An online toy brand needs a robot puppy: a battery toy that walks forward on four legs, barks and lights its eyes. It is for children from three years up, who play with it on wood, tile and laminate floors. It should start when the child moves its tail, claps, or holds its toy bone before its nose. The child must be able to switch it off.

Parents choose it from pictures, so the face carries the sale, and its colours must not scratch off. It travels in a parcel and is then dropped, squeezed and held by the legs while it walks. A puppy that arrives with a loose ear, or dies because its legs were held, comes back with a bad review.

It runs on two AA cells from any shop. It is sold under ISO 8124-1 and IEC 62115. The cells may be reached only with a tool, the screw that guards them must stay with its cover, and nothing small may come free.

The maker moulds plastic toys and assembles them by hand. It has no paint shop, and it can solder only at the bench, not inside a closed toy.

| Need | Target or limit |
|---|---|
| Yearly volume | 100,000 |
| Length x width x height | at most 180 x 115 x 150 mm |
| Mass with cells and bone | at most 300 g |
| Cells | two IEC LR6, each up to 14.5 x 50.5 mm, 3 V together |
| Power when walking | 1.2 W |
| Walking time on one set of cells | 3 h |
| Walking speed on a hard floor | at least 20 mm/s |
| Bone noticed, held end-on | at 5 mm from the nose |
| Child's hand on a leg or the tail, about its joint | 0.45 N m, no damage |
| Drop on a hard floor | 0.9 m, nothing breaks off |

---

**How four stiff legs can walk**

The brief asks for walking but not for steering or reversing, and it allows 1.2 W. One servo in each leg would let me lift the feet properly, but four servos want four drives and their wiring. I take one motor and couple the legs to it.

Each leg is one rigid piece with its paw. On each side a link joins a lever on the shoulder to a lever on the hip, so that the front leg swings one way while the hind leg swings the other. With plain feet the puppy would only shuffle on the spot. So each paw stands on a small roller with a rubber tyre, and a pawl lets it run only forward. One pair grips and pushes while the other rolls.

The two cranks are in step. If they were opposed, left and right legs would tilt differently and a paw would leave the floor. In step, the four rollers stay in one plane.

The crank's throw is 1.3 mm. The link's ends move on a slant, and so by about 1.5 mm each way; on levers of 10.5 and 11 mm that gives about 8 degrees. The shoulder is 32 mm above the floor and the hip 35.5 mm, so the feet travel about 9.2 and 9.8 mm, 19 mm together for each turn. Play in links and ratchets will take some of that; I count on 14 mm until it is tested. The target of 20 mm/s then needs 86 turns a minute.

**Motor, worm and clutch**

A size 130 brushed motor runs at 10,000 rpm on 3 V. A single-start worm on 24 teeth, then 10 teeth on 30, gives 72 to 1: 139 rpm running free and about 115 walking, or 27 mm/s. Spur gears alone would need three or more stages and more shafts. The worm also lets the motor lie along the body, between the hips.

What do the legs ask? The puppy weighs about 240 g, so the pushing pair carries 1.2 N, and at a friction of 0.8 it slips at 0.94 N. At worst the other pair is stuck and drags as hard. The two pairs move 19 mm against each other for 2.6 mm of crank travel, so that is 0.94 x 19 / 2.6 = 6.9 N at the crank pins, and 9 mN m at the shaft. The motor's rated 1 mN m gives 1 x 72 x 0.36 = 26 mN m, with the worm's friction as the main loss. That leaves room for friction in the joints.

A child will hold a leg, and a solid train would then stall the motor or strip a tooth. So the large gear is loose on its shaft, and a spring presses it against six ridges on one crank. The spring gives 1.93 N/mm x 3.2 mm = 6.2 N. On 45 degree flanks at a radius of about 4.15 mm, with a friction of 0.15, it should slip near 35 mN m, above the drive's 26.

Near dead centre the clutch can't help, because the leg then has no leverage on the crank. The child's 0.45 N m reaches the link as 0.45 / 0.0105 = 43 N. The worst lever section is the hip lever's arm, because the link pulls beside it and twists it: 41 N x 6.75 mm on 6 x 2.3 mm is about 34 MPa of shear. Its pin, 4.15 mm thick at the root, bends under 41 N x 5.6 mm with 33 MPa, which the sharp corner may double. The levers are therefore PA6 with 30% glass, which even moist bears about 58 MPa in shear and 100 in tension, and links and shoulders PBT with 30% glass. Worm, gear and gearbox are acetal. The worm wheel and cranks are PA6, so unlike plastics run together.

**Where the weight goes**

The face must be big, and it overhangs the front paws. The rollers are only 46 mm apart, fore and aft. I put the cells in the belly and the motor above them, toward the rear. About 80 g then stands near the hind rollers against about 70 g of head near the front ones, and each pair carries roughly half. Cells in the head or chest would have tipped the load forward.

The cells lie side by side in a bay 30 mm wide and 55 mm long. Its door hooks in at the rear and has one screw in front, which a nylon washer keeps in the door.

**A face without paint**

With no paint shop, each colour is its own ABS moulding: white head and legs, turquoise goggles, crest, paws and tail, grey torso, ears and muzzle, black nose, red tongue. The eyes are smoked polycarbonate with an amber lamp behind each. The body has a horizontal seam at the hips' height, so that levers, tail and gearbox are all lowered into open seats and the upper shell closes them. The head parts across, behind the eyes, so its screws go in from behind and the face stays clean. Large shells are 2 mm thick and small ones 1.5 mm. At this volume everything plastic is injection moulded and the cell contacts are stamped. The moulds ask for draft, and for seams that the cores can leave.

**Tail, clap and bone**

The tail turns by 7 degrees on two pins. Its arm, 6.5 mm above them, moves 0.8 mm; the switch closes at 0.5 and would bottom at 1.3, so the tail's slot takes the hand's force and the switch does not. For the clap, a microphone sits on the board in the head, with small holes in the back of the head.

For the bone I choose a reed switch behind the nose, which draws nothing while it waits; a Hall sensor would. The bone has an 8 x 10 mm magnet at each end, so either end works. Each is magnetised across its diameter with its north pole outward. With one reversed, their fields along the reed would cancel when the bone is held across the nose. At 5 mm from the nose the near magnet is 31 mm from the reed's middle: 2e-7 x 0.48 / 0.031³ = 3.2 mT, less 0.3 for the far one. The reed should need 1.9 at most. Strong magnets must never come free, so the bone's halves are welded all round.

The chest knob works a slide switch that carries only the gate current of a MOSFET. A 750 mA resettable fuse sits at the plus contact, ahead of every long lead.

**Wires and the order of building**

Every harness is soldered at the bench. Three wires go up through the neck and four, for motor and tail switch, over the gearbox and through the torso's hump. No wire crosses a moving joint. The board has five sockets, no two alike.

Contacts, knob and switch go into the lower shell first, then levers and links, tail and gearbox. The links' forks have wide mouths that find the crank pins. The upper shell follows with neck and board. All plugs go in while the board is open, then come the back of the head and the face, which slides on from the front. Legs and paws follow, and can be opened again for a worn tyre. The cells and their door come last.

**Check against the brief**

- Size: met, about 160 x 101 x 132 mm over tail, paws and ears, of 180 x 115 x 150.
- Mass: about 253 g with the bone, by estimate; to be weighed.
- Cells: met, two LR6 of 14.5 x 50.5 mm take 29 of the bay's 30 mm and leave the springs 3.3.
- 1.2 W and 3 h: 0.4 A x 3 h is 1.2 Ah, which alkaline cells should give; to be tested.
- Speed: 27 mm/s expected on fresh cells; to be tested, as it hangs on the play. At 2.4 V, 139 x 0.8 - 24 = 87 turns a minute still give 20, with nothing to spare; if the test shows less, the gears need a ratio below 72 to 1.
- Bone at 5 mm: 2.9 mT by the sum above; to be tested. A tilted bone has to come closer.
- 0.45 N m: the levers' arms and pins hold a single pull by the sums; repeated pulls, their sockets, links, shoulders, cranks, the ABS legs and the tail are to be tested.
- Drop, squeezing, and nothing small free: to be tested.
- ISO 8124-1 and IEC 62115: not shown; pull, magnet, sound and stalled-motor heat tests are open.
- Tail, clap, bark, off: the tail's 0.8 mm closes its switch and the knob cuts the plus lead; the microphone's hearing and the speaker's bark are to be tested.
- Tool for the cells, captive screw: met.
- Colours: met, they go right through.
- Volume: every form suits 100,000 a year.

I accept some weak spots. The rollers run free forward, so the puppy rolls down a slope that it faces. The soles clear the floor by only 3 mm, and the toes by about 1 as the legs rock, so deep carpet will stop it. The tail answers to a push forward or upward, but not to a pat from above. Play eats about a quarter of the stride.

design.py (build123d, millimetres) builds the pieces and their assembly, and ends with product, the parts list, where each made piece names the folder of its shop programs. Its other words: bodies: what moves as one, the first standing still; joins: how the copies of a body hold; joints: a tree, each at 0 in the pose drawn; stops: copies that meet at the end of a range; loops: pins that close a linkage; couples: gears, screws, belts and cables; followers: pushed along until they touch; rolls: how it runs on the floor; cables: drawn only; order: each copy with the way it comes from, and how far; show: about six seconds of the product at work; along: threaded on before the wire is fixed; beside: lies by the product; bends: pressed aside as the other moves; yearly: how many are made in a year; spec: the ratings, loads, sizes and flows of such a product; drives: what moves each axis; balances: it walks, flies, swims or balances. Part 1 of 3:

FILE: design.py
"""Robot puppy: a walking battery toy. Its nose points to -y, its left side to +x.

One motor turns two cranks through a worm, a spur stage and a slip clutch. Links rock the front legs against the hind legs.
Each paw stands on a tyred roller that a pawl lets run only forward: one pair grips while the other rolls, and so it walks.
The tail, a clap, or the magnet in its bone sets it off.
"""

import math
from functools import cache

from build123d import *


# ---------------------------------------------------------------- mouldings and screws
WALL, THIN = 2.0, 1.5  # large shells; limbs and inner walls
DRAFT, PIN_DRAFT = 1.0, 0.7
PLAY = 0.1  # on each side of a moulded journal or spigot
GATE_ROOM = 0.6  # a flat or notch where a gate's vestige lies in a close seat
LIP = 1.2  # height of the stepped lip between two shells
SCREW_D, SHORT, LONG, WASHER_HEAD = 2.0, 6, 8, 8  # pan-head tapping screws
PILOT, CLEAR, WELL, BOSS = 1.6, 2.3, 4.6, 4.2
WELL_OUT = WELL + 2.6
LIFT = 2.5  # the rollers reach so far under z = 0 of the sizes below, and keep the rocking soles off the floor

# ---------------------------------------------------------------- head
HEAD_SEAM, HEAD_FLOOR = 5, 38  # y of the seam, z of the flat under the chin
HEAD_SPANS = (42.4, (-45.2, HEAD_SEAM, 34.5), (33, 67, 115.2))
HEAD_FULLNESS = (2.06, (2.5, 1.8), (2.5, 2.7))
CHEEK_TUFTS = [((16, 30, 44.2), (-9, HEAD_SEAM + 0.5, 17), (48, 58, 68), (1.8, 2, 1.8)),
               ((16, 29, 41.5), (-15, HEAD_SEAM + 1, 15), (42, 50.5, 58), (2, (3.5, 2), 2))]
HEAD_SCREWS, HEAD_BOSS_END, HEAD_PILOT = [(17, 101), (28, 57)], -17, 13  # (x, z); y; depth
EYE_CENTRE, EYE_OUT, EYE_UP, EYE_D = (29, -27.7, 83.2), 51, 14, 27.6
EYE_FLANGE, EYE_SEAT = 30.4, -2.6  # behind the mask
CUP_DEPTH, CUP_ANGLE = 8, 56  # light cup behind each eye
LED_AT = (25, -15, 81)
MASK_GAP, MASK_FIELD, TAB_HEIGHT, MASK_RIM = 0.08, 1.15, 1.4, 1.65  # heights over the head
MASK_APEX, MASK_PLANE = (0, 45, 82), -45  # the mask's edges run from this point through outlines (x, z) at this y
MASK_OUTLINE = [(0, 98.6), (7.9, 99.2), (15.4, 101.2), (22.1, 104.2), (29.7, 106.9), (38.7, 107.5), (48, 104.9), (58.7, 100.9), (69.4, 94.6),
                (74.9, 83.7), (73.8, 71.2), (68, 63.1), (60.3, 57.6), (52.2, 54.3), (43.4, 54.1), (35, 57), (28.3, 61.6), (22.8, 67.8),
                (18.3, 73.8), (13.5, 79.3), (6.7, 82.6), (0, 83.3)]
MASK_INSIDE_RIM = [(0, 96.8), (7.5, 97.2), (14.9, 98.8), (21.5, 101.7), (28.1, 104.3), (36.2, 105.4), (45.7, 103.2), (55.3, 99.6), (65.6, 94.3),
                   (71.8, 84.6), (71.4, 73), (65.7, 64.7), (58.4, 59.4), (50.5, 56.2), (42.3, 56.2), (34.3, 59.2), (27.9, 63.9), (22.9, 70),
                   (18.5, 76.1), (13.6, 81.2), (7.2, 84), (0, 84.8)]
MASK_TAB, RIVET_AT, RIVET_D = [(67.9, 91.7), (69.1, 69.3), (85.7, 76.6), (83.1, 87.1)], (43, -3.8, 81.8), 3
MASK_SCREW = (10, -34, 91.5)
EMBLEM = [(0, 100.8), (2.6, 101.7), (3.6, 106.2), (9.6, 107), (5.5, 111.4), (1.6, 109), (0, 110.4)]
EMBLEM_HEIGHT = 0.8
SOCKET_AT, SOCKET_TILT = (34.2, HEAD_SEAM, 100), 49  # the raised socket before each ear
SOCKET_PAD, PAD_HEIGHT, SOCKET_BUMP = (12, 10), 0.4, (7, (-6.5, 0, 6), (-1.8, -0.8, 3))
EAR_CENTRE, EAR_OUT, EAR_UP, EAR_ROLL = (37.4, 8.7, 106.5), 47, 13.5, 31
EAR_ROWS = [(-12.1, 4.5, 6, 8), (-9.8, 9, 12.5, 15.5), (-6.3, 12.6, 17.5, 21.3), (-2.8, 15, 20.4, 24.8), (-0.2, 15.9, 21.4, 26),
            (1.4, 15.1, 20.6, 25.4), (2, 13.1, 19, 24.3), (1.2, 11.2, 17.4, 23), (-1.3, 10.5, 16.2, 21.3), (-4.6, 8.7, 13.2, 17.5),
            (-7.7, 5.6, 8.8, 11.3), (-9.3, 2.7, 4.2, 5.3)]  # depth, half width, root, tip: up the back, over the rim, down the hollow
EAR_BACK, EAR_FLOOR, EAR_GAP = -12.8, -9.8, 0.02
EAR_TUFT = [(-5, -9), (-6.8, 3.5), (-6.4, 11.4), (-3.4, 9), (-1.8, 4.8), (-2, 2.4), (2.8, 1.9), (2.2, -1.2), (1.5, -9)]
EAR_PEG, EAR_PEG_AT, EAR_PEG_TURN, EAR_PEG_LENGTH = (6, 5), (0, -2.9, -10.5), 22, 3  # rectangular peg, in the ear's frame
EAR_HEEL = (3.2, 9, 11.5)  # width, reach and height of the heel behind the peg
CREST_BLOCK = (10.5, (-18.2, -10, -5), (98, 111, 118.8), (4, 4, 3))
CREST_BAND = (12, (-11.8, -9.6, -7.4), (106, 111, 119.8), (4, 5, 3))
CREST_TAIL = (10.8, (-11, -8, 25), (98, 104, 119.2), (4, (5, 2.1), 2.2))
CREST_POST, CREST_SCREW = (2.1, (-1.2, 4.6), (95.9, 117.8)), (0, 4.7 + THIN, 98.6)  # half width, y, z; where the head bears
MUZZLE_SEAT, NOSE_SEAT, MOUTH_FLOOR = -39, -53, -44.8
JAW = (16.6, (-48, MUZZLE_SEAT + 1, -30), (48, 63.5, 82.2), (2.2, 4, 2.2))
SNOUT = (15.3, (-57.5, MUZZLE_SEAT + 1, -30), (62, 72, 81.8), (2.3, 2.5, 2.3))
UPPER_LIP = ((-3, 5.2, 13.4), (-54.3, MUZZLE_SEAT + 1, -30), (62.4, 69, 76), (2, 3, 2))
MOUTH = (12.4, (-52, -49, MOUTH_FLOOR), (52.6, 68, 78), (2.2, 4, 2))
NOSE = (8.2, (-59.8, NOSE_SEAT + 0.5, -48), (69.2, 77.5, 82.8), (2.2, 2.4, (1.7, 2.3)))
LIP_CLEFT = (1, 0.5)  # width and depth of the groove under the nose
TONGUE = (7.8, (-50, MOUTH_FLOOR + 0.5, -42), (53.9, 57.6, 59.5), (2, 2.2, 2.2))
MUZZLE_SCREW, NOSE_SCREW, TONGUE_SCREW = (10, 70), 76.3, 57.2
REED_D, REED_LENGTH, REED_Z = 2.3, 14, 72.6  # it points at the nose, under the nose's screw
REED_AT = (0, NOSE_SEAT + THIN + REED_LENGTH / 2, REED_Z)
REED_CRADLE, REED_SLOT = (4.4, 7, 1.8), (4.6, 1.4)  # width, length and height; the slot passes its front lead and that lead's wire
REED_LEAD, REED_WAY = (0.5, 4), (71, 9)  # diameter and length of each lead; z and diameter of the way for its wires
SPEAKER_AT, SPEAKER_D, SPEAKER_RIM, SPEAKER_SCREW = (0, 23.5, 80), 27, 2, 16.2
SOUND_HOLE, GRILLE = 1.8, [(4, 6), (8, 12)]  # radius and number of the speaker's holes
CLAP_AT, CLAP_HOLES = (24, 72), (3, 6)  # x and z, radius and number of the holes that let a clap reach the microphone
NECK_SPIGOT, NECK_FRONT, NECK_BACK, NECK_SCREW = 13.5, -6.5, HEAD_SEAM - 0.2, (10, -1)
NECK_FLANGE, NECK_FLANGE_T, NECK_FLANGE_Z = (17, -10.5), 2.5, HEAD_FLOOR + WALL + 0.45  # half width and front edge
NECK_PAD, FLOOR_RIB = ((13.3, 16.5), (-4.5, 2.5)), ((17.6, 18.8), 45)  # x and y of the pads under the head's floor; x and top of its ribs
NAPE_SCREW, NAPE_LUG = (16, 29.5, 63), (4.4, 6.2)  # ties the back of the head to the torso; width and length of its lug
NECK_WINDOW, HUMP_WINDOW = (0, (8.6, 5.6)), (21.8, (11, 5.6))  # y and size: they pass JST PH plugs of 3 and 4 pins
BOARD_SIZE, BOARD_T, BOARD_AT, BOARD_HOLES = (40, 40), 1.6, (0, -4.5, 68), (12.5, -9)
MICROPHONE = (14.5, 2)  # on the board
PH, ZH = 2, 1.5  # pitches of the JST sockets
PLUGS = {"supply": (-5.5, -16, 3, PH), "gearbox": (5.5, -16, 4, PH),
         "speaker": (-11, 16.5, 2, PH), "eyes": (0, 16.5, 4, ZH), "reed": (9, 16.5, 2, ZH)}  # place, pins, pitch: no two are alike
BOARD_CORNER, BOARD_LEDGE, WIRE_D, WIRE_BEND = 2, BOARD_AT[2] - BOARD_SIZE[1] / 2 - 0.3, 0.9, 3.3

# ---------------------------------------------------------------- bone
KNUCKLE, KNUCKLE_D, BONE_D, BONE_NECK = (21, 7), 15.4, 11.8, 10  # centre of a knuckle; x where the knuckles leave the shaft
MAGNET_D, MAGNET_LENGTH, MAGNET_X, BONE_DOWEL = 8, 10, 18, (22.5, 9.5)
BONE_AT = (-78, 62)

# ---------------------------------------------------------------- torso
TORSO_SEAM = 33
BARREL = (29.5, (-1, 30, 82), (10.5, TORSO_SEAM, 61.5), (2.3, (3, 1.5), (2.9, 2)))
CHEST = (24.5, (-8.3, 12, 36), (11, TORSO_SEAM, 58), (2.2, 2.6, (2.2, 2.5)))
BELLY = (19.5, (7, 42, 72.5), (11, TORSO_SEAM, 42), (5, (4, 6), (6, 2)))  # round the cells
LID_Z, HUMP_Y, HUMP_SLOPE = HEAD_FLOOR - 0.15, 8.2, 68  # the flat and the slope under the head
SHOULDER, HIP = (1, 29.5), (43, TORSO_SEAM)  # y and z of the leg axes
LEG_OPENING = [(-4.5, 5), (-4, TORSO_SEAM), (5.6, TORSO_SEAM), (8.6, 25), (9, 5)]
SEAT_INNER, SEAT_OUTER, SEAT_OUTER_Z = (4.5, 7.3), (12.9, 14.6), 23.2  # the shoulder's two seats
HIP_SEAT, HIP_CAP = (12.8, 15), (-1.7, 2.7)  # x of the hip's inner seat, and y of its cap from the axis; the outer seat is the wall
ARCH_CENTRE, ARCH_R, RECESS_X = (40.5, 22), 20.2, 21.6
TORSO_SCREWS = [(21, 17, 31.5), (12.2, 65.5, 30.3)]  # where the heads bear
DOOR_Z, BAY_HALF, BAY_Y, BAY_TOP = 11, 15, (14, 69), 27.3  # for two IEC LR6 cells, 14.5 x 50.5
CELL_X, CELL_Z, CELL_LENGTH = 7.4, 20, 50.3
BAY_ROOF, BAY_FRAME = BAY_TOP + THIN, (17.1, (11.8, 70.8), 3.5)  # half width, y and corner radius of the frame round the door
DOOR_HALF, DOOR_Y, DOOR_SCREW, RETAINER = 15.9, (13, 68.8), 8.6, (4, 0.5)
DOOR_HOOKS, HOOK_Z, DOOR_RIBS = [(0, 5.6), (13.3, 3), (-13.3, 3)], (12.6, 14.1), [(0, 4.4), (14.1, 3.4), (-14.1, 3.4)]  # x and width; x and height
BAY_WEBS = [((16, 19), (14.3, 19.7), BAY_ROOF - 0.3), ((15.5, 22), (15, 60), 17.3), ((15.5, 22), (57.5, 64), 23.5), ((12, 22), (62, 78), BAY_ROOF - 0.3),
            ((-1, 13), (70, 80), 22), ((4.7, 7), (70, 74), BAY_ROOF - 0.3)]  # x, y and top of what ties the bay to the wall
PLATE_T, PLATE_W, PLATE_H, TAG_W, TAG_TOP = 0.4, 10, 11, 2.6, 31.5  # cell contacts
PLATE_CORNER, TAG_HOLE, TAG_HOLE_Y, TAG_FOLD, BRIDGE_W = 1, 1.1, TAG_TOP - CELL_Z - 1.2, 45, 2 * CELL_X + PLATE_W
PIP = (2.6, 0.4)  # the pip reaches a cell's plus cap, but not a cell that is the wrong way round
KNOB_Z, KNOB_D, KNOB_TIP, KNOB_SEAT, KNOB_TRAVEL = 24.6, 5.2, -12.2, -4.6, 2
KNOB_FLANGE_T, KNOB_WINGS = 1.2, (8.5, (SHOULDER[1] + 0.2, LID_Z - WALL - 0.2))  # half width and z of the wings that keep it from cocking
SWITCH_SIZE, SWITCH_FRONT = (8.8, 3.7, 3.7), -0.8  # SS12D00 slide switch
FUSE_SIZE, FUSE_Z = (7, 2.4, 7), 22.8  # it stands before the bay
TAIL_CENTRE, TAIL_BEND, TAIL_D, TAIL_CAP, TAIL_BAND = (71, 52), 21, 14.6, 15.8, 3  # the band runs from the cap down the back, so far outside the middle
TAIL_PIVOT, TAIL_TONGUE, TAIL_PIN, TAIL_SWING = (76.5, TORSO_SEAM), (8.4, 8), 4.4, 7
TAIL_GAP, TAIL_ROOT, TAIL_ARM_W, TAIL_SCREW_ANGLES, BUTTON_Z, BUTTON_TIP = 0.4, 2.6, 4.8, (-15, -42), 39.5, 72.85

# ---------------------------------------------------------------- legs
FRONT_FOOT, FRONT_SPLAY, HIND_FOOT, HIND_SPLAY = (26.3, -12.5), 18.5, (34.5, 33.7), 14
ANKLE, LEG_LEAN = (4.5, 8), 28  # in the foot's frame
LEG_ROWS = [(-5, 10, 11.8), (10.9, 8.9, 9), (18.6, 7, 7)]  # along the leg: half width, half length
COLLAR, COLLAR_D, BAND, BAND_DEPTH, BAND_END = (11.2, 13.8), 20.2, (2.8, 9), 0.4, 4.6
LEG_SCREW, TANG_W, TANG_T, BALL_X, BALL_D, BALL_DOME = (9, 15.9), 6, 2.4, 20.8, 8.4, 3
TANG_ROOT, TANG_TAPER = 4.4, (2.4, 8)  # its thickness under the ball; from and to where it thickens, from the screw
SOLE = 0.5
FRONT_PAW = (13.2, (-15.6, -4, 16.4), (-4, 2.2, 12.2), (2.6, (3, 2.4), (2, 2.2)))
FRONT_TOE = (7.4, (-17.8, -8, 1), (-4.5, 2.2, 13), (2.8, 2.2, (2, 2.2)))
HIND_PAW = (14.9, (-14.2, -2, 17.5), (-4, 2.2, 14.8), (2.7, (3, 2.4), (2, 2.4)))
HIND_TOE = (8, (-16.4, -6, 3), (-4.5, 2.2, 15.5), (2.8, 2.2, (2, 2.3)))
PAW_GAP, ANKLE_LOW, FRONT_ANKLE, HIND_ANKLE, ANKLE_PIN = 0.1, 4, (3.2, 14.4), (-1, 19), 2.8  # in the foot's frame
HEEL_TAPER, PAW_SCREW, PAW_SCREW_X, LUG_T, LUG_W = -0.008, (-6.4, 6.4), 2.8, 2.4, 6
TOE_SPRING, FRONT_RISE, HIND_RISE, DOWEL_D = 4, 3.5, 6, 1.7  # from this y a sole rises toward the toes, which so stay 1 off the floor
ROLLER_D, TYRE_CORD, ROLLER_W, AXLE_D, AXLE_LENGTH = 11, 2, 5.8, 2.5, 10.4  # over its tyre, an O-ring 7 x 2
RATCHET_D, RATCHET_TEETH, NOTCH = 9, 20, (0.85, 0.75, 0.5)  # notch: mouth, floor, depth
ROLLER_AT = (0, 8, ROLLER_D / 2 - LIFT)  # in the heel, close under the leg's axis; in the foot's frame
PAWL_X, PAWL_W, PAWL_T, PAWL_RAMP, PAWL_PRELOAD = 2.2, 1.3, 0.6, 40, 0.2  # the hook is drawn so far into its notch's floor
PAWL_ROOT, PAWL_BLOCK, PAWL_GRIP = (-8.8, 3.7), (6.6, 2.2, 2.6), 0.06  # y and z from the roller's axis; the block at its root, and its press
PAWL_HOOK_Z, PAWL_NOSE = 4.85, (0.7, 0.3)  # z of the leaf at its hook; y and height of the nose, low enough to lift under a front paw's heel
HIND_SEAM = 36
THIGH = ((23, HIND_SEAM, 45.6), (24.3, 37, 60), (8, 22, 41.6), (2.1, (2.7, 1.9), 2.3))
SHIN = ((27.3, HIND_SEAM, 44.2), (25.5, 34, 45), (1, 24, 36.8), (2.2, 2.2, (2.7, 2.4)))
THIGH_EDGE = [(20, 34.5), (27, 34), (30.5, 32), (33.7, 29.4), (35.2, 22), (40.5, 11), (41, 0), (20, 0)]
SHIN_BADGE, BADGE_HEIGHT = [(33.8, 26), (32.2, 23), (33.6, 17.2), (37, 17.2), (35.2, 22.4), (34.8, 26)], 0.6
RING_AT, RING_D, RING_WELL = (52, 22.5), 11, 7.2
THIGH_DOWEL, HUB_D = (35.5, 38.4), 10

# ---------------------------------------------------------------- drive
MODULE, WHEEL_TEETH, PINION_TEETH, GEAR_TEETH, SHIFT, BACKLASH = 0.5, 24, 10, 30, 0.3, 0.1
RATIO = WHEEL_TEETH * GEAR_TEETH / PINION_TEETH
WORM_PITCH_D, WORM_LENGTH, WORM_BORE = 5, 9.6, 6.6
MOTOR_FACE, MOTOR_Z = 38, 37.7
MOTOR_D, MOTOR_FLATS, MOTOR_LENGTH, MOTOR_NOSE, MOTOR_TAIL, MOTOR_SHAFT = 20.1, 15.1, 25, (6.15, 1.7), (10, 2.3), (2, 9.4, 38)  # size 130
WORM_START = MOTOR_FACE - MOTOR_SHAFT[1] + WORM_BORE - WORM_LENGTH
CRANK = (22, 39.5)
WHEEL_Z = MOTOR_Z + (WORM_PITCH_D + MODULE * WHEEL_TEETH) / 2 + 0.08
WHEEL = (CRANK[0] + math.sqrt((MODULE * (PINION_TEETH + GEAR_TEETH) / 2) ** 2 - (WHEEL_Z - CRANK[1]) ** 2), WHEEL_Z)
BOX_HALF, BOX_WALL = 9.9, 1.4
BOX_SCREWS, BOX_PINS = [(33.4, 31.05), (41.5, 49), (56, 49)], [(14.4, 32.1), (48.8, 47.6)]
BOX_PEG, BOX_KEY = (3.6, 32.5), (2.4, (63.6, 66.4), 31.2)  # on the bay's roof, they locate the gearbox: diameter and top; width, y and top
WIRE_EYES, WIRE_SLOT = (WHEEL[0], 61.5), (4.4, 1.3)  # y of the eyes that keep four leads on top of the gearbox, away from the links
BUTTON_SIZE, BUTTON_BACK = (6, 3.5), 67.2  # long-travel switch under the tail: it closes at 0.5 and bottoms at 1.3
WHEEL_PIN, PIN_HOLES, WHEEL_HUB, WHEEL_HUB_D = (2, 16), {1: 8.9, -1: 7.8}, {1: 6.3, -1: 4}, 6.4  # ISO 2338, up to 16.5 long; depths and hubs by side
GEAR_X, CLUTCH_X, CLUTCH_TEETH = (3.9, 6), 6.5, 6
SHAFT_AF, SHAFT_HALF, SHAFT_FLAT, CRANK_D, CRANK_FLANGE, THROW = 3, 9.3, 1.25, 8, 10, 1.3
SHAFT_GRIP, SHAFT_LEAD, SHAFT_GROOVE_X, SHAFT_GROOVE = 0.09, 0.3, 7, (2.8, 0.5)  # where the groove starts; its diameter and width
SLEEVE_X, SLEEVE_D = 4.9, 6.4  # the crank's hub reaches so far in
FRONT_LEVER, FRONT_LEVER_LEAN, HIP_LEVER, HIP_LEVER_LEAN, PIN_D = 10.5, 36, 11, 30, 3
LINK_X, LINK_W, LINK_BAR, FORK = (10.4, 12.4), 4.4, 32.6, (41.6, 45, 3.6)  # fork: z where its mouth starts and ends, and half its width there
SHOULDER_D, SHOULDER_SQUARE, SHOULDER_HUB_D = 6.2, 4.6, 8.2
HIP_D, HIP_STUB_D, HIP_SQUARE, HIP_ARM, HIP_HUB, HIP_END = 8, 5.5, 5.6, (17, 19.3), 21.8, 28
HIP_SCREW_X = HIP_END + PLAY + THIN
FRONT_PIN = (SHOULDER[0] + FRONT_LEVER * math.sin(math.radians(FRONT_LEVER_LEAN)), SHOULDER[1] - FRONT_LEVER * math.cos(math.radians(FRONT_LEVER_LEAN)))
HIND_PIN = (HIP[0] - HIP_LEVER * math.sin(math.radians(HIP_LEVER_LEAN)), HIP[1] + HIP_LEVER * math.cos(math.radians(HIP_LEVER_LEAN)))
CLUTCH_SPRING = dict(wire=0.6, outer=5.4, active_coils=6, free_length=12, fitted_length=GEAR_X[0] + SLEEVE_X)  # 6.2 N: slips at 35 mN m
CELL_SPRING = dict(wire=0.5, outer=4.8, active_coils=2.5, free_length=5.8, fitted_length=BAY_Y[1] - BAY_Y[0] - 2 * PLATE_T - PIP[1] - CELL_LENGTH)

X, Y, Z = Vector(1, 0, 0), Vector(0, 1, 0), Vector(0, 0, 1)
UP = (Align.CENTER, Align.CENTER, Align.MIN)
ADD, CUT, KEEP = Mode.ADD, Mode.SUBTRACT, Mode.INTERSECT


# ================================================================ sculpted bodies
class Form:
    """A sculpted body. outside(x, y, z, grow) is zero on its skin when it is made larger by grow."""

    def __init__(self, outside, spans, axis, count):
        self.outside, self.spans, self.axis, self.count = outside, spans, axis, count


def egg(x, y, z, fullness=(2, 2, 2), axis=0, count=32, taper=(0, 0)):
    """A rounded body from its spans (low, widest, high), or half widths. Fullness 2 is an ellipse and 6 nearly
    square; a pair gives the low and the high side. It is lofted along axis, and its width tapers along y and z."""
    spans = [s if isinstance(s, tuple) else (-s, 0, s) for s in (x, y, z)]
    powers = [n if isinstance(n, tuple) else (n, n) for n in fullness]
    size, root = min(high - low for low, _, high in spans) / 2, 1 / max(map(max, powers))

    def outside(x, y, z, grow):
        x, total = x / max(1 + taper[0] * (y - spans[1][1]) + taper[1] * (z - spans[2][1]), 0.1), 0
        for v, (low, mid, high), (under, over) in zip((x, y, z), spans, powers):
            total += ((mid - v) / (mid - low + grow)) ** under if v < mid else ((v - mid) / (high - mid + grow)) ** over
        return (total ** root - 1) * size

    return Form(outside, spans, axis, count)


def soft_max(a, b, radius):
    return max(a, b) + max(1 - abs(a - b) / radius, 0) ** 3 * radius / 6


def blend(main, other, radius):
    """The main body with another one blended in, on both sides."""
    return Form(lambda x, y, z, grow: -soft_max(-main.outside(x, y, z, grow), -other.outside(abs(x), y, z, grow), radius),
                main.spans, main.axis, main.count)


def facet(main, plane, radius):
    """The main body flattened to a plane, on both sides, with a soft edge."""
    (a, b, c), d = plane.z_dir, plane.z_dir.dot(plane.origin)
    return Form(lambda x, y, z, grow: soft_max(main.outside(x, y, z, grow), a * abs(x) + b * y + c * z - d - grow, radius),
                main.spans, main.axis, main.count)


def spot(form, grow, tilt, turn):
    """The point of the skin that lies in a direction from the body's centre."""
    way = [math.sin(tilt) * math.cos(turn), math.sin(tilt) * math.sin(turn)]
    way.insert(form.axis, math.cos(tilt))
    way = [w * ((high - low) / 2 + w * ((high + low) / 2 - mid) / 2) for w, (low, mid, high) in zip(way, form.spans)]
    near, far = 0, 3
    for _ in range(19):
        point = [span[1] + (near + far) / 2 * w for span, w in zip(form.spans, way)]
        near, far = (near, (near + far) / 2) if form.outside(*point, grow) > 0 else ((near + far) / 2, far)
    return Vector(*point)


def loop(points):
    return Wire([Edge.make_spline([Vector(p) for p in points], periodic=True, parameters=list(range(len(points) + 1)))])


def girdle(form, grow=0.0, tilt=math.pi / 2):
    """One section of the body; without a tilt the widest, where its shells part."""
    return loop([spot(form, grow, tilt, math.pi * (1 + (2 * k + 1) / form.count)) for k in range(form.count)])


@cache
def skin(form, grow=0.0):
    """The body, lofted through its sections. A negative grow gives the room inside its wall."""
    last = form.count // 2
    sections = [girdle(form, grow, math.pi * k / last) for k in (0.15, 0.5, *range(1, last), last - 0.5, last - 0.15)]
    return Solid.make_loft([Vertex(*spot(form, grow, 0, 0)), *sections, Vertex(*spot(form, grow, math.pi, 0))])


def lip(form, way, groove=False):
    """The plug from which one shell's stepped lip is hollowed, or its groove in the other shell."""
    return Solid.extrude(Face(girdle(form, -WALL / 2 + (0.04 if groove else -0.08))), way * (LIP + 0.15 * groove))


# ================================================================ features that repeat
def heading(out, up=0):
    """A direction, turned from the nose toward the left side, and raised."""
    a, b = math.radians(out), math.radians(up)
    return Vector(math.sin(a) * math.cos(b), -math.cos(a) * math.cos(b), math.sin(b))


def both(*points):
    """Points of the left side, and their twins on the right."""
    return [(side * x, y, z) for x, y, z in points for side in (1, -1)]


def whole(half):
    """A symmetric outline from its left half, which starts and ends on the middle."""
    return [*half, *((-x, z) for x, z in half[-2:0:-1])]


def flip(shape):
    return shape.mirror(Plane.YZ)


def pegs(points, way, d, length, mode=ADD, draft=DRAFT):
    """Bosses, pins or holes: d across at each point, and wider by the draft along way."""
    with Locations(*(Plane(tuple(p), z_dir=way) for p in points)):
        if draft:
            Cone(d / 2, d / 2 + length * math.tan(math.radians(draft)), length, align=UP, mode=mode)
        else:
            Cylinder(d / 2, length, align=UP, mode=mode)


def bore(points, way, steps, mode):
    """Stepped holes along way; each step is a diameter and how far from the point it lies."""
    with BuildPart() as hole:
        with BuildSketch(Plane.XZ):
            Polygon((0, steps[0][1]), *((d / 2, z) for d, z in steps), (0, steps[-1][1]), align=None)
        revolve(axis=Axis.Z)
    with Locations(*(Plane(tuple(p), z_dir=way) for p in points)):
        add(hole.part, mode=mode)


def pilots(points, way, depth, mode=CUT):
    """Cored holes for tapping screws, with a lead-in."""
    mouth, taper = PILOT + 0.08, 2 * math.tan(math.radians(PIN_DRAFT))
    bore(points, way, [(CLEAR, 0), (mouth, (CLEAR - mouth) / 2), (mouth - depth * taper, depth)], mode)


def wells(points, way, depth, mode=CUT, well=WELL):
    """Wells that open along way from where the heads bear, and the holes through their floors."""
    bore(points, way, [(CLEAR, -THIN - 0.05), (CLEAR, 0), (well, 0), (well + 2 * depth * math.tan(math.radians(DRAFT)), depth)], mode)


def rib(x, y, z, way, draft=DRAFT):
    """A block between the given limits at its free end, and wider by the draft along way."""
    axis = [abs(v) for v in way].index(1)
    ends = sorted((x, y, z)[axis], reverse=tuple(way)[axis] < 0)
    rims = []
    for end, more in zip(ends, (0, abs(ends[1] - ends[0]) * math.tan(math.radians(draft)))):
        (a, b), (c, d) = [(min(s) - more, max(s) + more) for k, s in enumerate((x, y, z)) if k != axis]
        rims.append(Wire.make_polygon([(*p[:axis], end, *p[axis:]) for p in ((a, c), (b, c), (b, d), (a, d))]))
    return Solid.make_loft(rims, ruled=True)


def block(x, y, z):
    return Solid.make_box(*(abs(b - a) for a, b in (x, y, z)), Plane((min(x), min(y), min(z))))


def pair(shape):
    return [shape, flip(shape)]


def side_plane(x):
    """The plane across the body at x, in which a sketch has y and z as its coordinates."""
    return Plane.YZ.offset(x)


def mirrored(part):
    with BuildPart() as other:
        add(part)
        mirror(about=Plane.YZ, mode=Mode.REPLACE)
    return other.part


# ================================================================ frames and skins
EYE = Plane(EYE_CENTRE, x_dir=heading(EYE_OUT + 90), z_dir=heading(EYE_OUT, EYE_UP))
EAR = Plane(Plane(EAR_CENTRE, x_dir=heading(EAR_OUT + 90), z_dir=heading(EAR_OUT, EAR_UP)).location * Rot(0, 0, -EAR_ROLL))
SOCKET = Plane(SOCKET_AT, x_dir=heading(90, -SOCKET_TILT), z_dir=heading(90, 90 - SOCKET_TILT))
EAR_WAY = EAR.y_dir.rotate(Axis((0, 0, 0), EAR.z_dir), -EAR_PEG_TURN)
EAR_ROOT = Plane(EAR.from_local_coords(EAR_PEG_AT), x_dir=Y.project_to_plane(Plane((0, 0, 0), z_dir=EAR_WAY)), z_dir=EAR_WAY)
EAR_SCREW = EAR_ROOT.offset(-EAR_PEG_LENGTH - 0.05).reverse()
CHIN = Plane((0, HEAD_SEAM + 3, HEAD_FLOOR), x_dir=X, z_dir=heading(0, DRAFT - 90))
LEG_AXIS = Pos(0, *ANKLE) * Rot(-LEG_LEAN, 0, 0)


def foot(at, splay, side=1):
    return Pos(side * at[0], at[1], 0) * Rot(0, 0, side * splay)


HEAD = egg(*HEAD_SPANS, HEAD_FULLNESS, axis=1, count=72)
for tuft in CHEEK_TUFTS:
    HEAD = blend(HEAD, egg(*tuft), 1.5)
HEAD = facet(HEAD, EYE.offset(-MASK_FIELD), 4)
HEAD = facet(HEAD, CHIN, 2)
TORSO = blend(blend(egg(*BARREL, axis=2, count=56), egg(*CHEST), 2), egg(*BELLY), 2)
JAW_FORM, MOUTH_FORM = (egg(*sizes, axis=1, count=48) for sizes in (JAW, MOUTH))
SNOUT_FORM, LIP_FORM, TONGUE_FORM = (egg(*sizes, axis=1) for sizes in (SNOUT, UPPER_LIP, TONGUE))
NOSE_FORM = egg(*NOSE, axis=1, taper=(0, 0.03))
BUMP_FORM = egg(*SOCKET_BUMP, axis=1)
THIGH_FORM, SHIN_FORM = egg(*THIGH), egg(*SHIN)
FRONT_PAW_FORMS = (egg(*FRONT_PAW, taper=(HEEL_TAPER, 0)), egg(*FRONT_TOE))
HIND_PAW_FORMS = (egg(*HIND_PAW, taper=(HEEL_TAPER / 2, 0)), egg(*HIND_TOE))


# ================================================================ head
@cache
def socket(grow=0.0):
    """The pad and the bump from which the left ear rises."""
    with BuildPart() as pad:
        with BuildSketch(SOCKET.offset(-6)):
            Ellipse(*(radius + grow for radius in SOCKET_PAD))
            split(bisect_by=Plane.XZ.offset(-3 - grow), keep=Keep.TOP)
        extrude(amount=12)
        add(skin(HEAD, PAD_HEIGHT + grow), mode=KEEP)
        add(SOCKET * skin(BUMP_FORM, grow))
    return pad.part


@cache
def head_half(front):
    """The head's outside, before or behind the seam."""
    with BuildPart() as half:
        add(skin(HEAD))
        add(pair(socket()))
        add(block((-60, 60), (HEAD_SEAM, -60 if front else 60), (20, 130)), mode=KEEP)
    return half.part


def light_cup(grow=0.0):
    """The funnel between the left LED and its eye."""
    rim, slope = EYE_D / 2 + grow / math.cos(math.radians(CUP_ANGLE)), math.tan(math.radians(CUP_ANGLE))
    depth, above = CUP_DEPTH + grow * 0.7, 3 if grow else 0.01
    return EYE * Solid.make_cone(rim - depth * slope, rim + above * slope, depth + above, Plane.XY.offset(EYE_SEAT - depth))


def pocket(form, grow, floor, mouth):
    """A sunk seat for a body of the face, from its floor forward to its mouth."""
    return Solid.make_loft([girdle(form, grow + more).translate((0, y - form.spans[1][1], 0)) for y, more in ((floor, 0), (mouth, 0.2))], ruled=True)


def muzzle_pocket(grow, floor):
    return [pocket(form, grow, floor, -50) for form in (JAW_FORM, SNOUT_FORM)]


def make_front_head_shell():
    bosses = both(*((x, HEAD_BOSS_END, z) for x, z in HEAD_SCREWS))
    with BuildPart() as room:
        add(skin(HEAD, -WALL))
        with BuildPart(mode=CUT):
            add([*pair(light_cup(2.3)), *muzzle_pocket(0.2 + THIN, MUZZLE_SEAT + THIN)])
            pegs(bosses, -Y, BOSS, 26)
            pegs(both(LED_AT), -Y, 8, 8)
            pegs(both(MASK_SCREW), -Y, WELL_OUT, 10)
            add(pair(rib(FLOOR_RIB[0], (HEAD_SEAM - 0.5, -40), (30, FLOOR_RIB[1]), -Y, draft=0.5)))  # stiffen the floor beside the neck
    with BuildPart() as emblem:
        with BuildSketch(Plane.XZ.offset(15)) as flame:
            Polygon(*whole(EMBLEM), align=None)
            fillet(flame.vertices().sort_by(Axis.Y)[:3], 2.5)
        extrude(amount=30)
        add(skin(HEAD, EMBLEM_HEIGHT), mode=KEEP)
    with BuildPart() as eye_seat:
        with BuildSketch(EYE.offset(EYE_SEAT)):
            Circle(EYE_FLANGE / 2 + 0.15)
        with BuildSketch(EYE.offset(EYE_SEAT + 3)):
            with Locations((-1.9, -0.4)):
                Ellipse(EYE_FLANGE / 2 + 2.3, EYE_FLANGE / 2 + 0.8)
        loft(ruled=True)
        add(light_cup())
    with BuildPart() as shell:
        add([head_half(True), emblem.part, lip(HEAD, Y)])
        add(room.part, mode=CUT)
        with BuildPart(mode=CUT):
            add([*pair(eye_seat.part), *muzzle_pocket(0.15, MUZZLE_SEAT)])
            add(block((-NECK_SPIGOT - PLAY, NECK_SPIGOT + PLAY), (NECK_FRONT - 2 * PLAY, 10), (30, 45)))
            add(block((-1.6, 1.6), (-50, MUZZLE_SEAT), (JAW[2][0] - GATE_ROOM - PLAY, JAW[2][0] + 1)))  # clears the muzzle's gate
            pilots(bosses, -Y, HEAD_PILOT, ADD)
            pegs(both(LED_AT), -Y, 5.1, 12)  # seat of a 5 mm LED
            wells(both(Vector(MASK_SCREW) - Y * THIN), -Y, 10, ADD)
            pegs(both((MUZZLE_SCREW[0], MUZZLE_SEAT, MUZZLE_SCREW[1])), Y, CLEAR, THIN + 0.1, draft=0)
            pegs([(0, MUZZLE_SEAT, REED_WAY[0])], Y, REED_WAY[1], THIN + 0.1, draft=0)  # way for the reed switch's wires
            add(block((-CREST_POST[0] - 0.45, CREST_POST[0] + 0.45), (CREST_POST[1][0] - 0.45, 10), (105, 120)))  # notch for the crest's post
    return shell.part


def ear_peg(grow, low, high):
    """A stretch of the left ear's peg."""
    length, width = (size / 2 + grow for size in EAR_PEG)
    return EAR_ROOT * block((-length, length), (-width, width), (low, high))


def make_rear_head_shell():
    """Carries the speaker and both ears, and is screwed to the torso's hump."""
    heads = [*both(*((x, HEAD_BOSS_END + THIN, z) for x, z in HEAD_SCREWS), NAPE_SCREW), CREST_SCREW]
    x, y, z = SPEAKER_AT
    speaker_bosses = both((SPEAKER_SCREW, y - SPEAKER_RIM, z))
    ear_pad = Solid.make_loft([Wire.make_circle(WASHER_HEAD / 2 + 1.3 + y / 20, EAR_SCREW).translate(Y * y) for y in (0, 8)], ruled=True)
    spot_face = Solid.extrude(Face(Wire.make_circle(WASHER_HEAD / 2 + 0.3, EAR_SCREW)), -Y * 6)
    with BuildPart() as speaker_ring:
        pegs([(x, y - SPEAKER_RIM + 0.3, z)], Y, SPEAKER_D + 2.8, 15)
        pegs([SPEAKER_AT], -Y, SPEAKER_D + 0.3, SPEAKER_RIM, CUT)
        pegs([SPEAKER_AT], Y, SPEAKER_D - 1.6, 15, CUT, draft=-DRAFT)
        pegs(speaker_bosses, Y, BOSS + 0.4, 13)
    with BuildPart() as room:
        add(skin(HEAD, -WALL))
        add([speaker_ring.part, *pair(ear_pad)], mode=CUT)
    with BuildPart() as tubes:
        pegs([Vector(p) - Y * THIN for p in heads], Y, WELL_OUT, 50)
        add(skin(HEAD, -WALL / 2), mode=KEEP)
    with BuildPart() as shell:
        add(head_half(False))
        add(lip(HEAD, Y, groove=True), mode=CUT)
        add(room.part, mode=CUT)
        add(tubes.part)
        with BuildPart(mode=CUT):
            add(torso_outside(0.5))
            wells(heads, Y, 50, ADD)
            pilots(speaker_bosses, Y, SHORT + 0.6, ADD)
            add([*pair(ear_peg(PLAY / 2, -4, 3)), *pair(spot_face)])
            for centre, rings in ((SPEAKER_AT, GRILLE), *((p, [CLAP_HOLES]) for p in both((CLAP_AT[0], y, CLAP_AT[1])))):
                with BuildSketch(Plane(centre, z_dir=Y)):
                    Circle(SOUND_HOLE / 2)
                    for radius, number in rings:
                        with PolarLocations(radius, number):
                            Circle(SOUND_HOLE / 2)
                extrude(amount=15)
    return shell.part


def goggle(outline, tabs=False):
    """All that lies within one of the mask's outlines."""
    with BuildSketch(Plane.XZ.offset(-MASK_PLANE)) as section:
        make_face(loop(whole(outline)).edges())
        for side in (1, -1) * tabs:
            Polygon(*((side * x, z) for x, z in MASK_TAB[::side]), align=None)
    rim = section.sketch.face().outer_wire()
    return Solid.make_loft([rim.scale(factor, about=MASK_APEX) for factor in (0.4, 1.1)], ruled=True)


def make_mask():
    bosses = both(Vector(MASK_SCREW) - Y * THIN)
    with BuildPart() as field:
        add(goggle(MASK_INSIDE_RIM))
        add(skin(HEAD, MASK_FIELD), mode=CUT)
    with BuildPart() as tab:  # lies a step under the rim, but for its rivet
        add(block((38, 50), (-14, 4), (73, 91)))
        add(goggle([(x * 1.004, z) for x, z in MASK_OUTLINE]), mode=CUT)
        add(skin(HEAD, TAB_HEIGHT), mode=CUT)
        pegs([Vector(RIVET_AT) - X * 3], X, RIVET_D, 6, CUT, draft=0)
    with BuildPart() as behind:
        add(skin(HEAD, MASK_GAP))
        pegs(bosses, -Y, BOSS, 12, CUT)
    with BuildPart() as mask:
        add(goggle(MASK_OUTLINE, tabs=True))
        add(skin(HEAD, MASK_RIM), mode=KEEP)
        add([field.part, *pair(tab.part)], mode=CUT)
        add(behind.part, mode=CUT)
        with BuildPart(mode=CUT):
            add(pair(EYE * Solid.make_cone(EYE_D / 2 + 0.25, EYE_D / 2 + 0.1, 6, Plane.XY.offset(-5))))
            pilots(bosses, -Y, SHORT - THIN + 0.5, ADD)
    return mask.part


def make_eye_lens():
    """A shallow, smoked dome with a flange."""
    r, edge = EYE_D / 2, -0.7
    with BuildPart() as eye:
        with BuildSketch(Plane.XZ):
            with BuildLine():
                TangentArc((0, 0.3), (r, edge), tangent=(1, 0))
                Polyline((r, edge), (r, EYE_SEAT + 1), (EYE_FLANGE / 2, EYE_SEAT + 1), (EYE_FLANGE / 2, EYE_SEAT), (r - 1.3, EYE_SEAT), (r - 1.4, edge - 1.1))
                TangentArc((0, -1), (r - 1.4, edge - 1.1), tangent=(1, 0))
                Line((0, -1), (0, 0.3))
            make_face()
        revolve(axis=Axis.Z)
        add(block((EYE_FLANGE / 2 - GATE_ROOM, EYE_FLANGE), (-10, 10), (-5, 0)), mode=CUT)
    return eye.part


def snout(grow=0.0):
    """The upper part of the muzzle. Its sections narrow toward the front but keep their height, so that its bridge shuts the back of the nose."""
    _, (front, rear, _), (_, mid, top), (across_power, along_power, _) = SNOUT
    rim = [spot(SNOUT_FORM, grow, math.pi / 2, math.pi * (1 + (2 * k + 1) / SNOUT_FORM.count)) for k in range(SNOUT_FORM.count)]
    sections = []
    for angle in range(0, 81, 10):
        share = math.sin(math.radians(angle))
        run, size = share * (rear - front + grow), (1 - share ** along_power) ** (1 / across_power)
        rise = 1 - run * math.tan(math.radians(PIN_DRAFT)) / (top - mid + grow)
        sections.append(loop([(x * size, rear - run, mid + (z - mid) * (rise if z > mid else size)) for x, _, z in rim]))
    return Solid.make_loft(sections)


def make_muzzle():
    bosses = both((MUZZLE_SCREW[0], MUZZLE_SEAT, MUZZLE_SCREW[1]))
    tongue_pad = (0, MOUTH_FLOOR + 3, TONGUE_SCREW)
    reed_end, (width, length, height) = Vector(REED_AT) - Y * REED_LENGTH / 2, REED_CRADLE
    with BuildPart() as reed_cradle:  # the wire of the front lead lies on its edge
        edge = REED_Z - WIRE_D / 2 - 2 * PLAY
        add(rib((-width / 2, width / 2), (reed_end.Y + length, NOSE_SEAT), (edge - height, edge), -Y))
        pegs([reed_end], Y, REED_D + 0.04, length + 1, CUT, draft=0.5)
    with BuildPart() as room:
        add(skin(JAW_FORM, -THIN))
        add(skin(MOUTH_FORM, THIN), mode=CUT)
        add(snout(-THIN - 0.1))
        with BuildPart(mode=CUT):
            add([pocket(NOSE_FORM, THIN + 0.6, NOSE_SEAT + THIN, -62), pocket(TONGUE_FORM, THIN, MOUTH_FLOOR + THIN + 0.2, -53), reed_cradle.part])
            pegs(bosses, -Y, BOSS, 16)
            pegs([tongue_pad], -Y, BOSS + 2, 3)
    with BuildPart() as cleft:
        add(rib((-LIP_CLEFT[0] / 2, LIP_CLEFT[0] / 2), (MOUTH[1][1] + 1, -60), (SNOUT[2][0] - 1, NOSE[2][0] + 1), -Y, draft=2))
        add(skin(SNOUT_FORM, -LIP_CLEFT[1]), mode=CUT)
    with BuildPart() as muzzle:
        add(skin(JAW_FORM))
        add(skin(MOUTH_FORM), mode=CUT)
        add(snout())
        for upper_lip in pair(skin(LIP_FORM)):
            add(upper_lip)
        add(cleft.part, mode=CUT)
        add(block((-30, 30), (-70, MUZZLE_SEAT), (40, 90)), mode=KEEP)
        add(room.part, mode=CUT)
        with BuildPart(mode=CUT):
            add([pocket(NOSE_FORM, PLAY, NOSE_SEAT, -62), pocket(TONGUE_FORM, PLAY, MOUTH_FLOOR + 0.1, -53)])
            pilots(bosses, -Y, 6, ADD)
            pegs([(0, NOSE_SEAT, NOSE_SCREW)], Y, CLEAR, THIN + 0.1, draft=0)
            wells([Vector(tongue_pad) - Y * THIN], -Y, 1.6, ADD, well=BOSS - 0.2)
            with BuildSketch(Plane(reed_end, x_dir=X, z_dir=-Y)):
                SlotOverall(*REED_SLOT)
            extrude(amount=THIN + 0.1, taper=DRAFT)
    return muzzle.part


def make_nose():
    with BuildPart() as room:
        add(skin(NOSE_FORM, -THIN))
        pegs([(0, NOSE_SEAT + 1, NOSE_SCREW)], -Y, BOSS, 9, CUT)
    with BuildPart() as nose:
        add(skin(NOSE_FORM))
        add(room.part, mode=CUT)
        add(block((-20, 20), (-70, NOSE_SEAT), (60, 90)), mode=KEEP)
        pilots([(0, NOSE_SEAT, NOSE_SCREW)], -Y, 5.4)
    return nose.part


def make_tongue():
    with BuildPart() as tongue:
        add(skin(TONGUE_FORM))
        add(block((-20, 20), (-70, MOUTH_FLOOR + 0.1), (50, 70)), mode=KEEP)
        add(Pos(0, MOUTH_FLOOR, TONGUE[2][0] + GATE_ROOM) * Rot(-DRAFT, 0, 0) * block((-10, 10), (-10, 2), (-5, 0)), mode=CUT)
        pegs([(0, MOUTH_FLOOR + THIN, TONGUE_SCREW)], -Y, BOSS - 0.4, THIN)
        pilots([(0, MOUTH_FLOOR + THIN, TONGUE_SCREW)], -Y, 5.2)
    return tongue.part

def make_crest():
    form = blend(egg(*CREST_TAIL, count=56), egg(*CREST_BLOCK), 0.5)
    with BuildPart() as crest:
        add([skin(form), skin(egg(*CREST_BAND))])
        add(skin(form, -THIN), mode=CUT)
        add(skin(HEAD, MASK_GAP), mode=CUT)
        add(rib((-CREST_POST[0], CREST_POST[0]), *CREST_POST[1:], Z))  # screwed to the rear shell
        pilots([Vector(CREST_SCREW) - Y * (THIN - 0.03)], -Y, SHORT - 1)
    return crest.part


def leaf(depth, half, root, tip):
    """One section of the ear: round at the root, pointed toward the tip."""
    turns = [2 * math.pi * (k + 0.5) / 28 - math.pi / 2 for k in range(28)]
    return loop([(half * math.cos(t) * (1 - 0.24 * max(math.sin(t), 0) ** 2), (tip if math.sin(t) > 0 else root) * math.sin(t), depth) for t in turns])


def halved(rows):
    """The ear's rows, with one more on the curve between each two."""
    beyond = [(depth, *(-v for v in sizes)) for depth, *sizes in (rows[1], rows[-2])]
    padded, fine = [beyond[0], *rows, beyond[1]], [rows[0]]
    for a, b, c, d in zip(padded, padded[1:], padded[2:], padded[3:]):
        fine += [tuple((9 * (q + r) - p - s) / 16 for p, q, r, s in zip(a, b, c, d)), c]
    return fine


def under_ear(grow=0.0):
    """What the left ear's root is shaped to: the head, its socket, and the way by which the face slides in under it."""
    way_in = Solid.extrude(Face(girdle(HEAD, PAD_HEIGHT + 1.5 * PLAY + grow)).translate(Y * grow), heading(0, DRAFT) * 20)
    return [skin(HEAD, EAR_GAP + grow), socket(PLAY + grow), way_in]


@cache
def make_left_ear():
    rows = halved(halved([(EAR_BACK, 0, 0, 0), *EAR_ROWS, (EAR_FLOOR, 0, 0, 0)]))
    cup = Solid.make_loft([Vertex(0, 0, EAR_BACK), *(leaf(*row) for row in rows[1:-1]), Vertex(0, 0, EAR_FLOOR)])
    to_ear, root = EAR.location.inverse(), Plane(EAR.location.inverse() * EAR_ROOT.offset(-EAR_PEG_LENGTH).location)
    with BuildPart() as tuft:
        with BuildSketch(Plane.XY.offset(-14)) as outline:
            Polygon(*EAR_TUFT, align=None)
            fillet(outline.vertices(), 0.7)
        extrude(amount=16)
        add(cup.translate((0, 0, 1.7)), mode=KEEP)
    width, reach, height = EAR_HEEL
    with BuildPart() as heel:
        add(rib((-width / 2, width / 2), (-3, height), (-reach, 0), Z))
        split(bisect_by=Plane((0, height, 0), z_dir=(0, -reach, height - 2.5)))
    with BuildPart() as ear:  # its root and its heel bear on the rear shell, so the peg only pulls
        add([cup, Pos(EAR_PEG_AT) * Rot(0, 0, -EAR_PEG_TURN) * heel.part])
        add(tuft.part)
        for body in under_ear():
            add(to_ear * body, mode=CUT)
        add(to_ear * ear_peg(0, -EAR_PEG_LENGTH, 2).split(Plane(EAR_ROOT.offset(0.5).location * Rot(0, -18, 0)), keep=Keep.BOTTOM))
        pilots([root.origin], root.z_dir, SHORT + 0.5)
    return ear.part


def make_right_ear():
    return mirrored(make_left_ear())


def board_holes():
    return both((BOARD_HOLES[0], BOARD_AT[1], BOARD_AT[2] + BOARD_HOLES[1]))


def on_floor(x, y, low, high):
    """A block that lies along the head's floor; low and high are heights over its underside."""
    return CHIN * block(x, [CHIN.origin.Y - v for v in y], (-low, -high))


def window(place, z):
    """A way for plugs and leads, at the height z."""
    y, size = place
    with BuildSketch(Plane((0, y, z))) as outline:
        RectangleRounded(*size, 1)
    return outline.sketch


def make_neck_bracket():
    """The head's floor slides in between it and the torso; it also holds the board upright"""
    foot_z, top, plate, height = NECK_FLANGE_Z, NECK_FLANGE_Z + NECK_FLANGE_T, BOARD_AT[1] - 3.4, board_holes()[0][2] + 2.6
    half, front = NECK_FLANGE
    with BuildPart() as bracket:
        add(on_floor((-half, half), (front, NECK_BACK), WALL + PLAY / 2, WALL + 4))
        add(block((-20, 20), (-15, 10), (top, top + 5)), mode=CUT)
        chamfer(bracket.edges().filter_by(Axis.X).sort_by_distance((0, front, 0))[0], 0.6)
        add(block((-NECK_SPIGOT, NECK_SPIGOT), (NECK_FRONT, NECK_BACK - 0.1), (LID_Z, foot_z)))
        add(block((BOSS / 2 - NECK_SCREW[0], NECK_SCREW[0] - BOSS / 2), (NECK_FRONT + THIN, NECK_BACK - THIN), (LID_Z, foot_z)), mode=CUT)
        for y in ((NECK_FRONT + THIN, NECK_SCREW[1] - BOSS / 2), (NECK_SCREW[1] + BOSS / 2, NECK_BACK - THIN)):
            add(block((THIN - NECK_SPIGOT, NECK_SPIGOT - THIN), y, (LID_Z, foot_z)), mode=CUT)
        pegs(both((*NECK_SCREW, top + 2.8)), -Z, BOSS, 2.8)
        add(rib((-BOARD_HOLES[0], BOARD_HOLES[0]), (plate - THIN, plate), (height - 1, top), -Z))
        add(pair(rib((BOARD_HOLES[0] - 1.7, BOARD_HOLES[0] + 1.7), (BOARD_AT[1] - SHORT + 0.4, BOARD_AT[1]), (height, top), -Z)))
        add(block((-20, 20), (BOARD_AT[1], 0), (BOARD_LEDGE, 70)), mode=CUT)
        pilots(board_holes(), -Y, SHORT - 1)
        pilots(both((*NECK_SCREW, LID_Z)), Z, LONG - WALL + 0.6)
        extrude(window(NECK_WINDOW, foot_z), amount=NECK_FLANGE_T, mode=CUT)
    return bracket.part


def make_board():
    """Controller, microphone, main switch, and the drivers of motor, speaker and eyes"""
    with BuildPart() as board:
        with BuildSketch():
            RectangleRounded(*BOARD_SIZE, BOARD_CORNER)
            with Locations(BOARD_HOLES, (-BOARD_HOLES[0], BOARD_HOLES[1])):
                Circle(1.1, mode=CUT)
        extrude(amount=BOARD_T)
    return board.part


# ================================================================ torso
@cache
def torso_outside(grow=0.0):
    """The torso, with the flat and the slope over which the head sits."""
    run = 1 / math.tan(math.radians(HUMP_SLOPE))
    y, z = HUMP_Y - grow * math.tan(math.radians(HUMP_SLOPE / 2)), LID_Z + min(grow, 0.05)
    with BuildPart() as torso:
        add(skin(TORSO, grow))
        with BuildSketch(side_plane(-40)):
            Polygon((-30, z), (y, z), (y + 40 * run, z + 40), (-30, z + 40), align=None)
        extrude(amount=80, mode=CUT)
    return torso.part


def thigh_recess(grow=0.0):
    """The left thigh's recess in the lower shell."""
    front = ARCH_CENTRE[0] - math.sqrt(ARCH_R ** 2 - (TORSO_SEAM - ARCH_CENTRE[1]) ** 2) - grow
    with BuildPart() as recess:
        for z, forward in ((TORSO_SEAM + 4, -0.8), (5, 5.6)):
            x = RECESS_X - grow - (TORSO_SEAM - z) * math.tan(math.radians(DRAFT))
            with BuildSketch(Plane.XY.offset(z)):
                Polygon((x, front - forward), (40, front - forward), (40, 80), (x, 80), align=None)
        loft(ruled=True)
    return recess.part


def leg_opening():
    """The left front leg's opening in the chest."""
    with BuildPart() as opening:
        with BuildSketch(side_plane(SEAT_OUTER[0] - 0.5)) as outline:
            Polygon(*LEG_OPENING, align=None)
            fillet([v for v in outline.vertices() if abs(v.Y - LEG_OPENING[3][1]) < 0.1], 12)
        extrude(amount=25)
        add(block((SEAT_OUTER[0], 30), (LEG_OPENING[1][0] - 1.5, LEG_OPENING[2][0] + 1), (TORSO_SEAM, TORSO_SEAM + 3)))
        add(rib((5, SEAT_OUTER[1] - 0.15), (-10, 15), (SEAT_OUTER_Z, 40), Z), mode=CUT)
    return opening.part


def open_seat(x, centre, d):
    """A journal's seat between two values of x, open at the top."""
    r = d / 2 + PLAY
    with BuildPart() as seat:
        with BuildSketch(side_plane(x[0])):
            with Locations(centre):
                Circle(r)
                Polygon((r, 0), (r + 0.25, 14), (-r - 0.25, 14), (-r, 0), align=None)
        extrude(amount=x[1] - x[0])
    return seat.part


def door_outline(grow, z):
    with BuildSketch(Plane.XY.offset(z)) as outline:
        with Locations((0, sum(DOOR_Y) / 2)):
            RectangleRounded(2 * (DOOR_HALF + grow), DOOR_Y[1] - DOOR_Y[0] + 2 * grow, 1)
        with Locations((0, DOOR_SCREW + 3)):
            SlotCenterToCenter(6, WELL_OUT + 2 * grow, rotation=90)
    return outline.sketch


def tail_slot():
    """Its floor and its roof stop the tail, so that no hand can crush the switch."""
    (width, height), swing = TAIL_TONGUE, math.radians(TAIL_SWING)
    roof = height / 2 / math.cos(swing) + (BARREL[1][2] - 0.9 - TAIL_PIVOT[0]) * math.tan(swing)
    return block((-width / 2 - 0.3, width / 2 + 0.3), (TAIL_PIVOT[0] - 3.9, 90), (TORSO_SEAM - height / 2 - 0.03, TORSO_SEAM + roof))


def tail_cheeks(way, back=85):
    """The two ribs in which the tail's pins turn."""
    x = TAIL_TONGUE[0] / 2 + 0.35
    return pair(rib((x + 0.25, x + 2.3), (TAIL_PIVOT[0] - 3.7, back), (TORSO_SEAM, TORSO_SEAM + way * 22), Z * way))


def seats_on_the_seam(mode):
    """For the hip levers and the tail's pins: each shell holds half of each."""
    for side in (1, -1):
        pegs([(side * (LINK_X[1] + 0.1), *HIP)], X * side, HIP_STUB_D + 1.5 * PLAY, 3.5, mode, draft=0)
        pegs([(side * HIP_ARM[1], *HIP)], X * side, HIP_D + 1.5 * PLAY, 4, mode, draft=0)
    reach = TAIL_TONGUE[0] / 2 + 3.2
    pegs([(-reach, *TAIL_PIVOT)], X, TAIL_PIN + 2 * PLAY, 2 * reach, mode, draft=0)
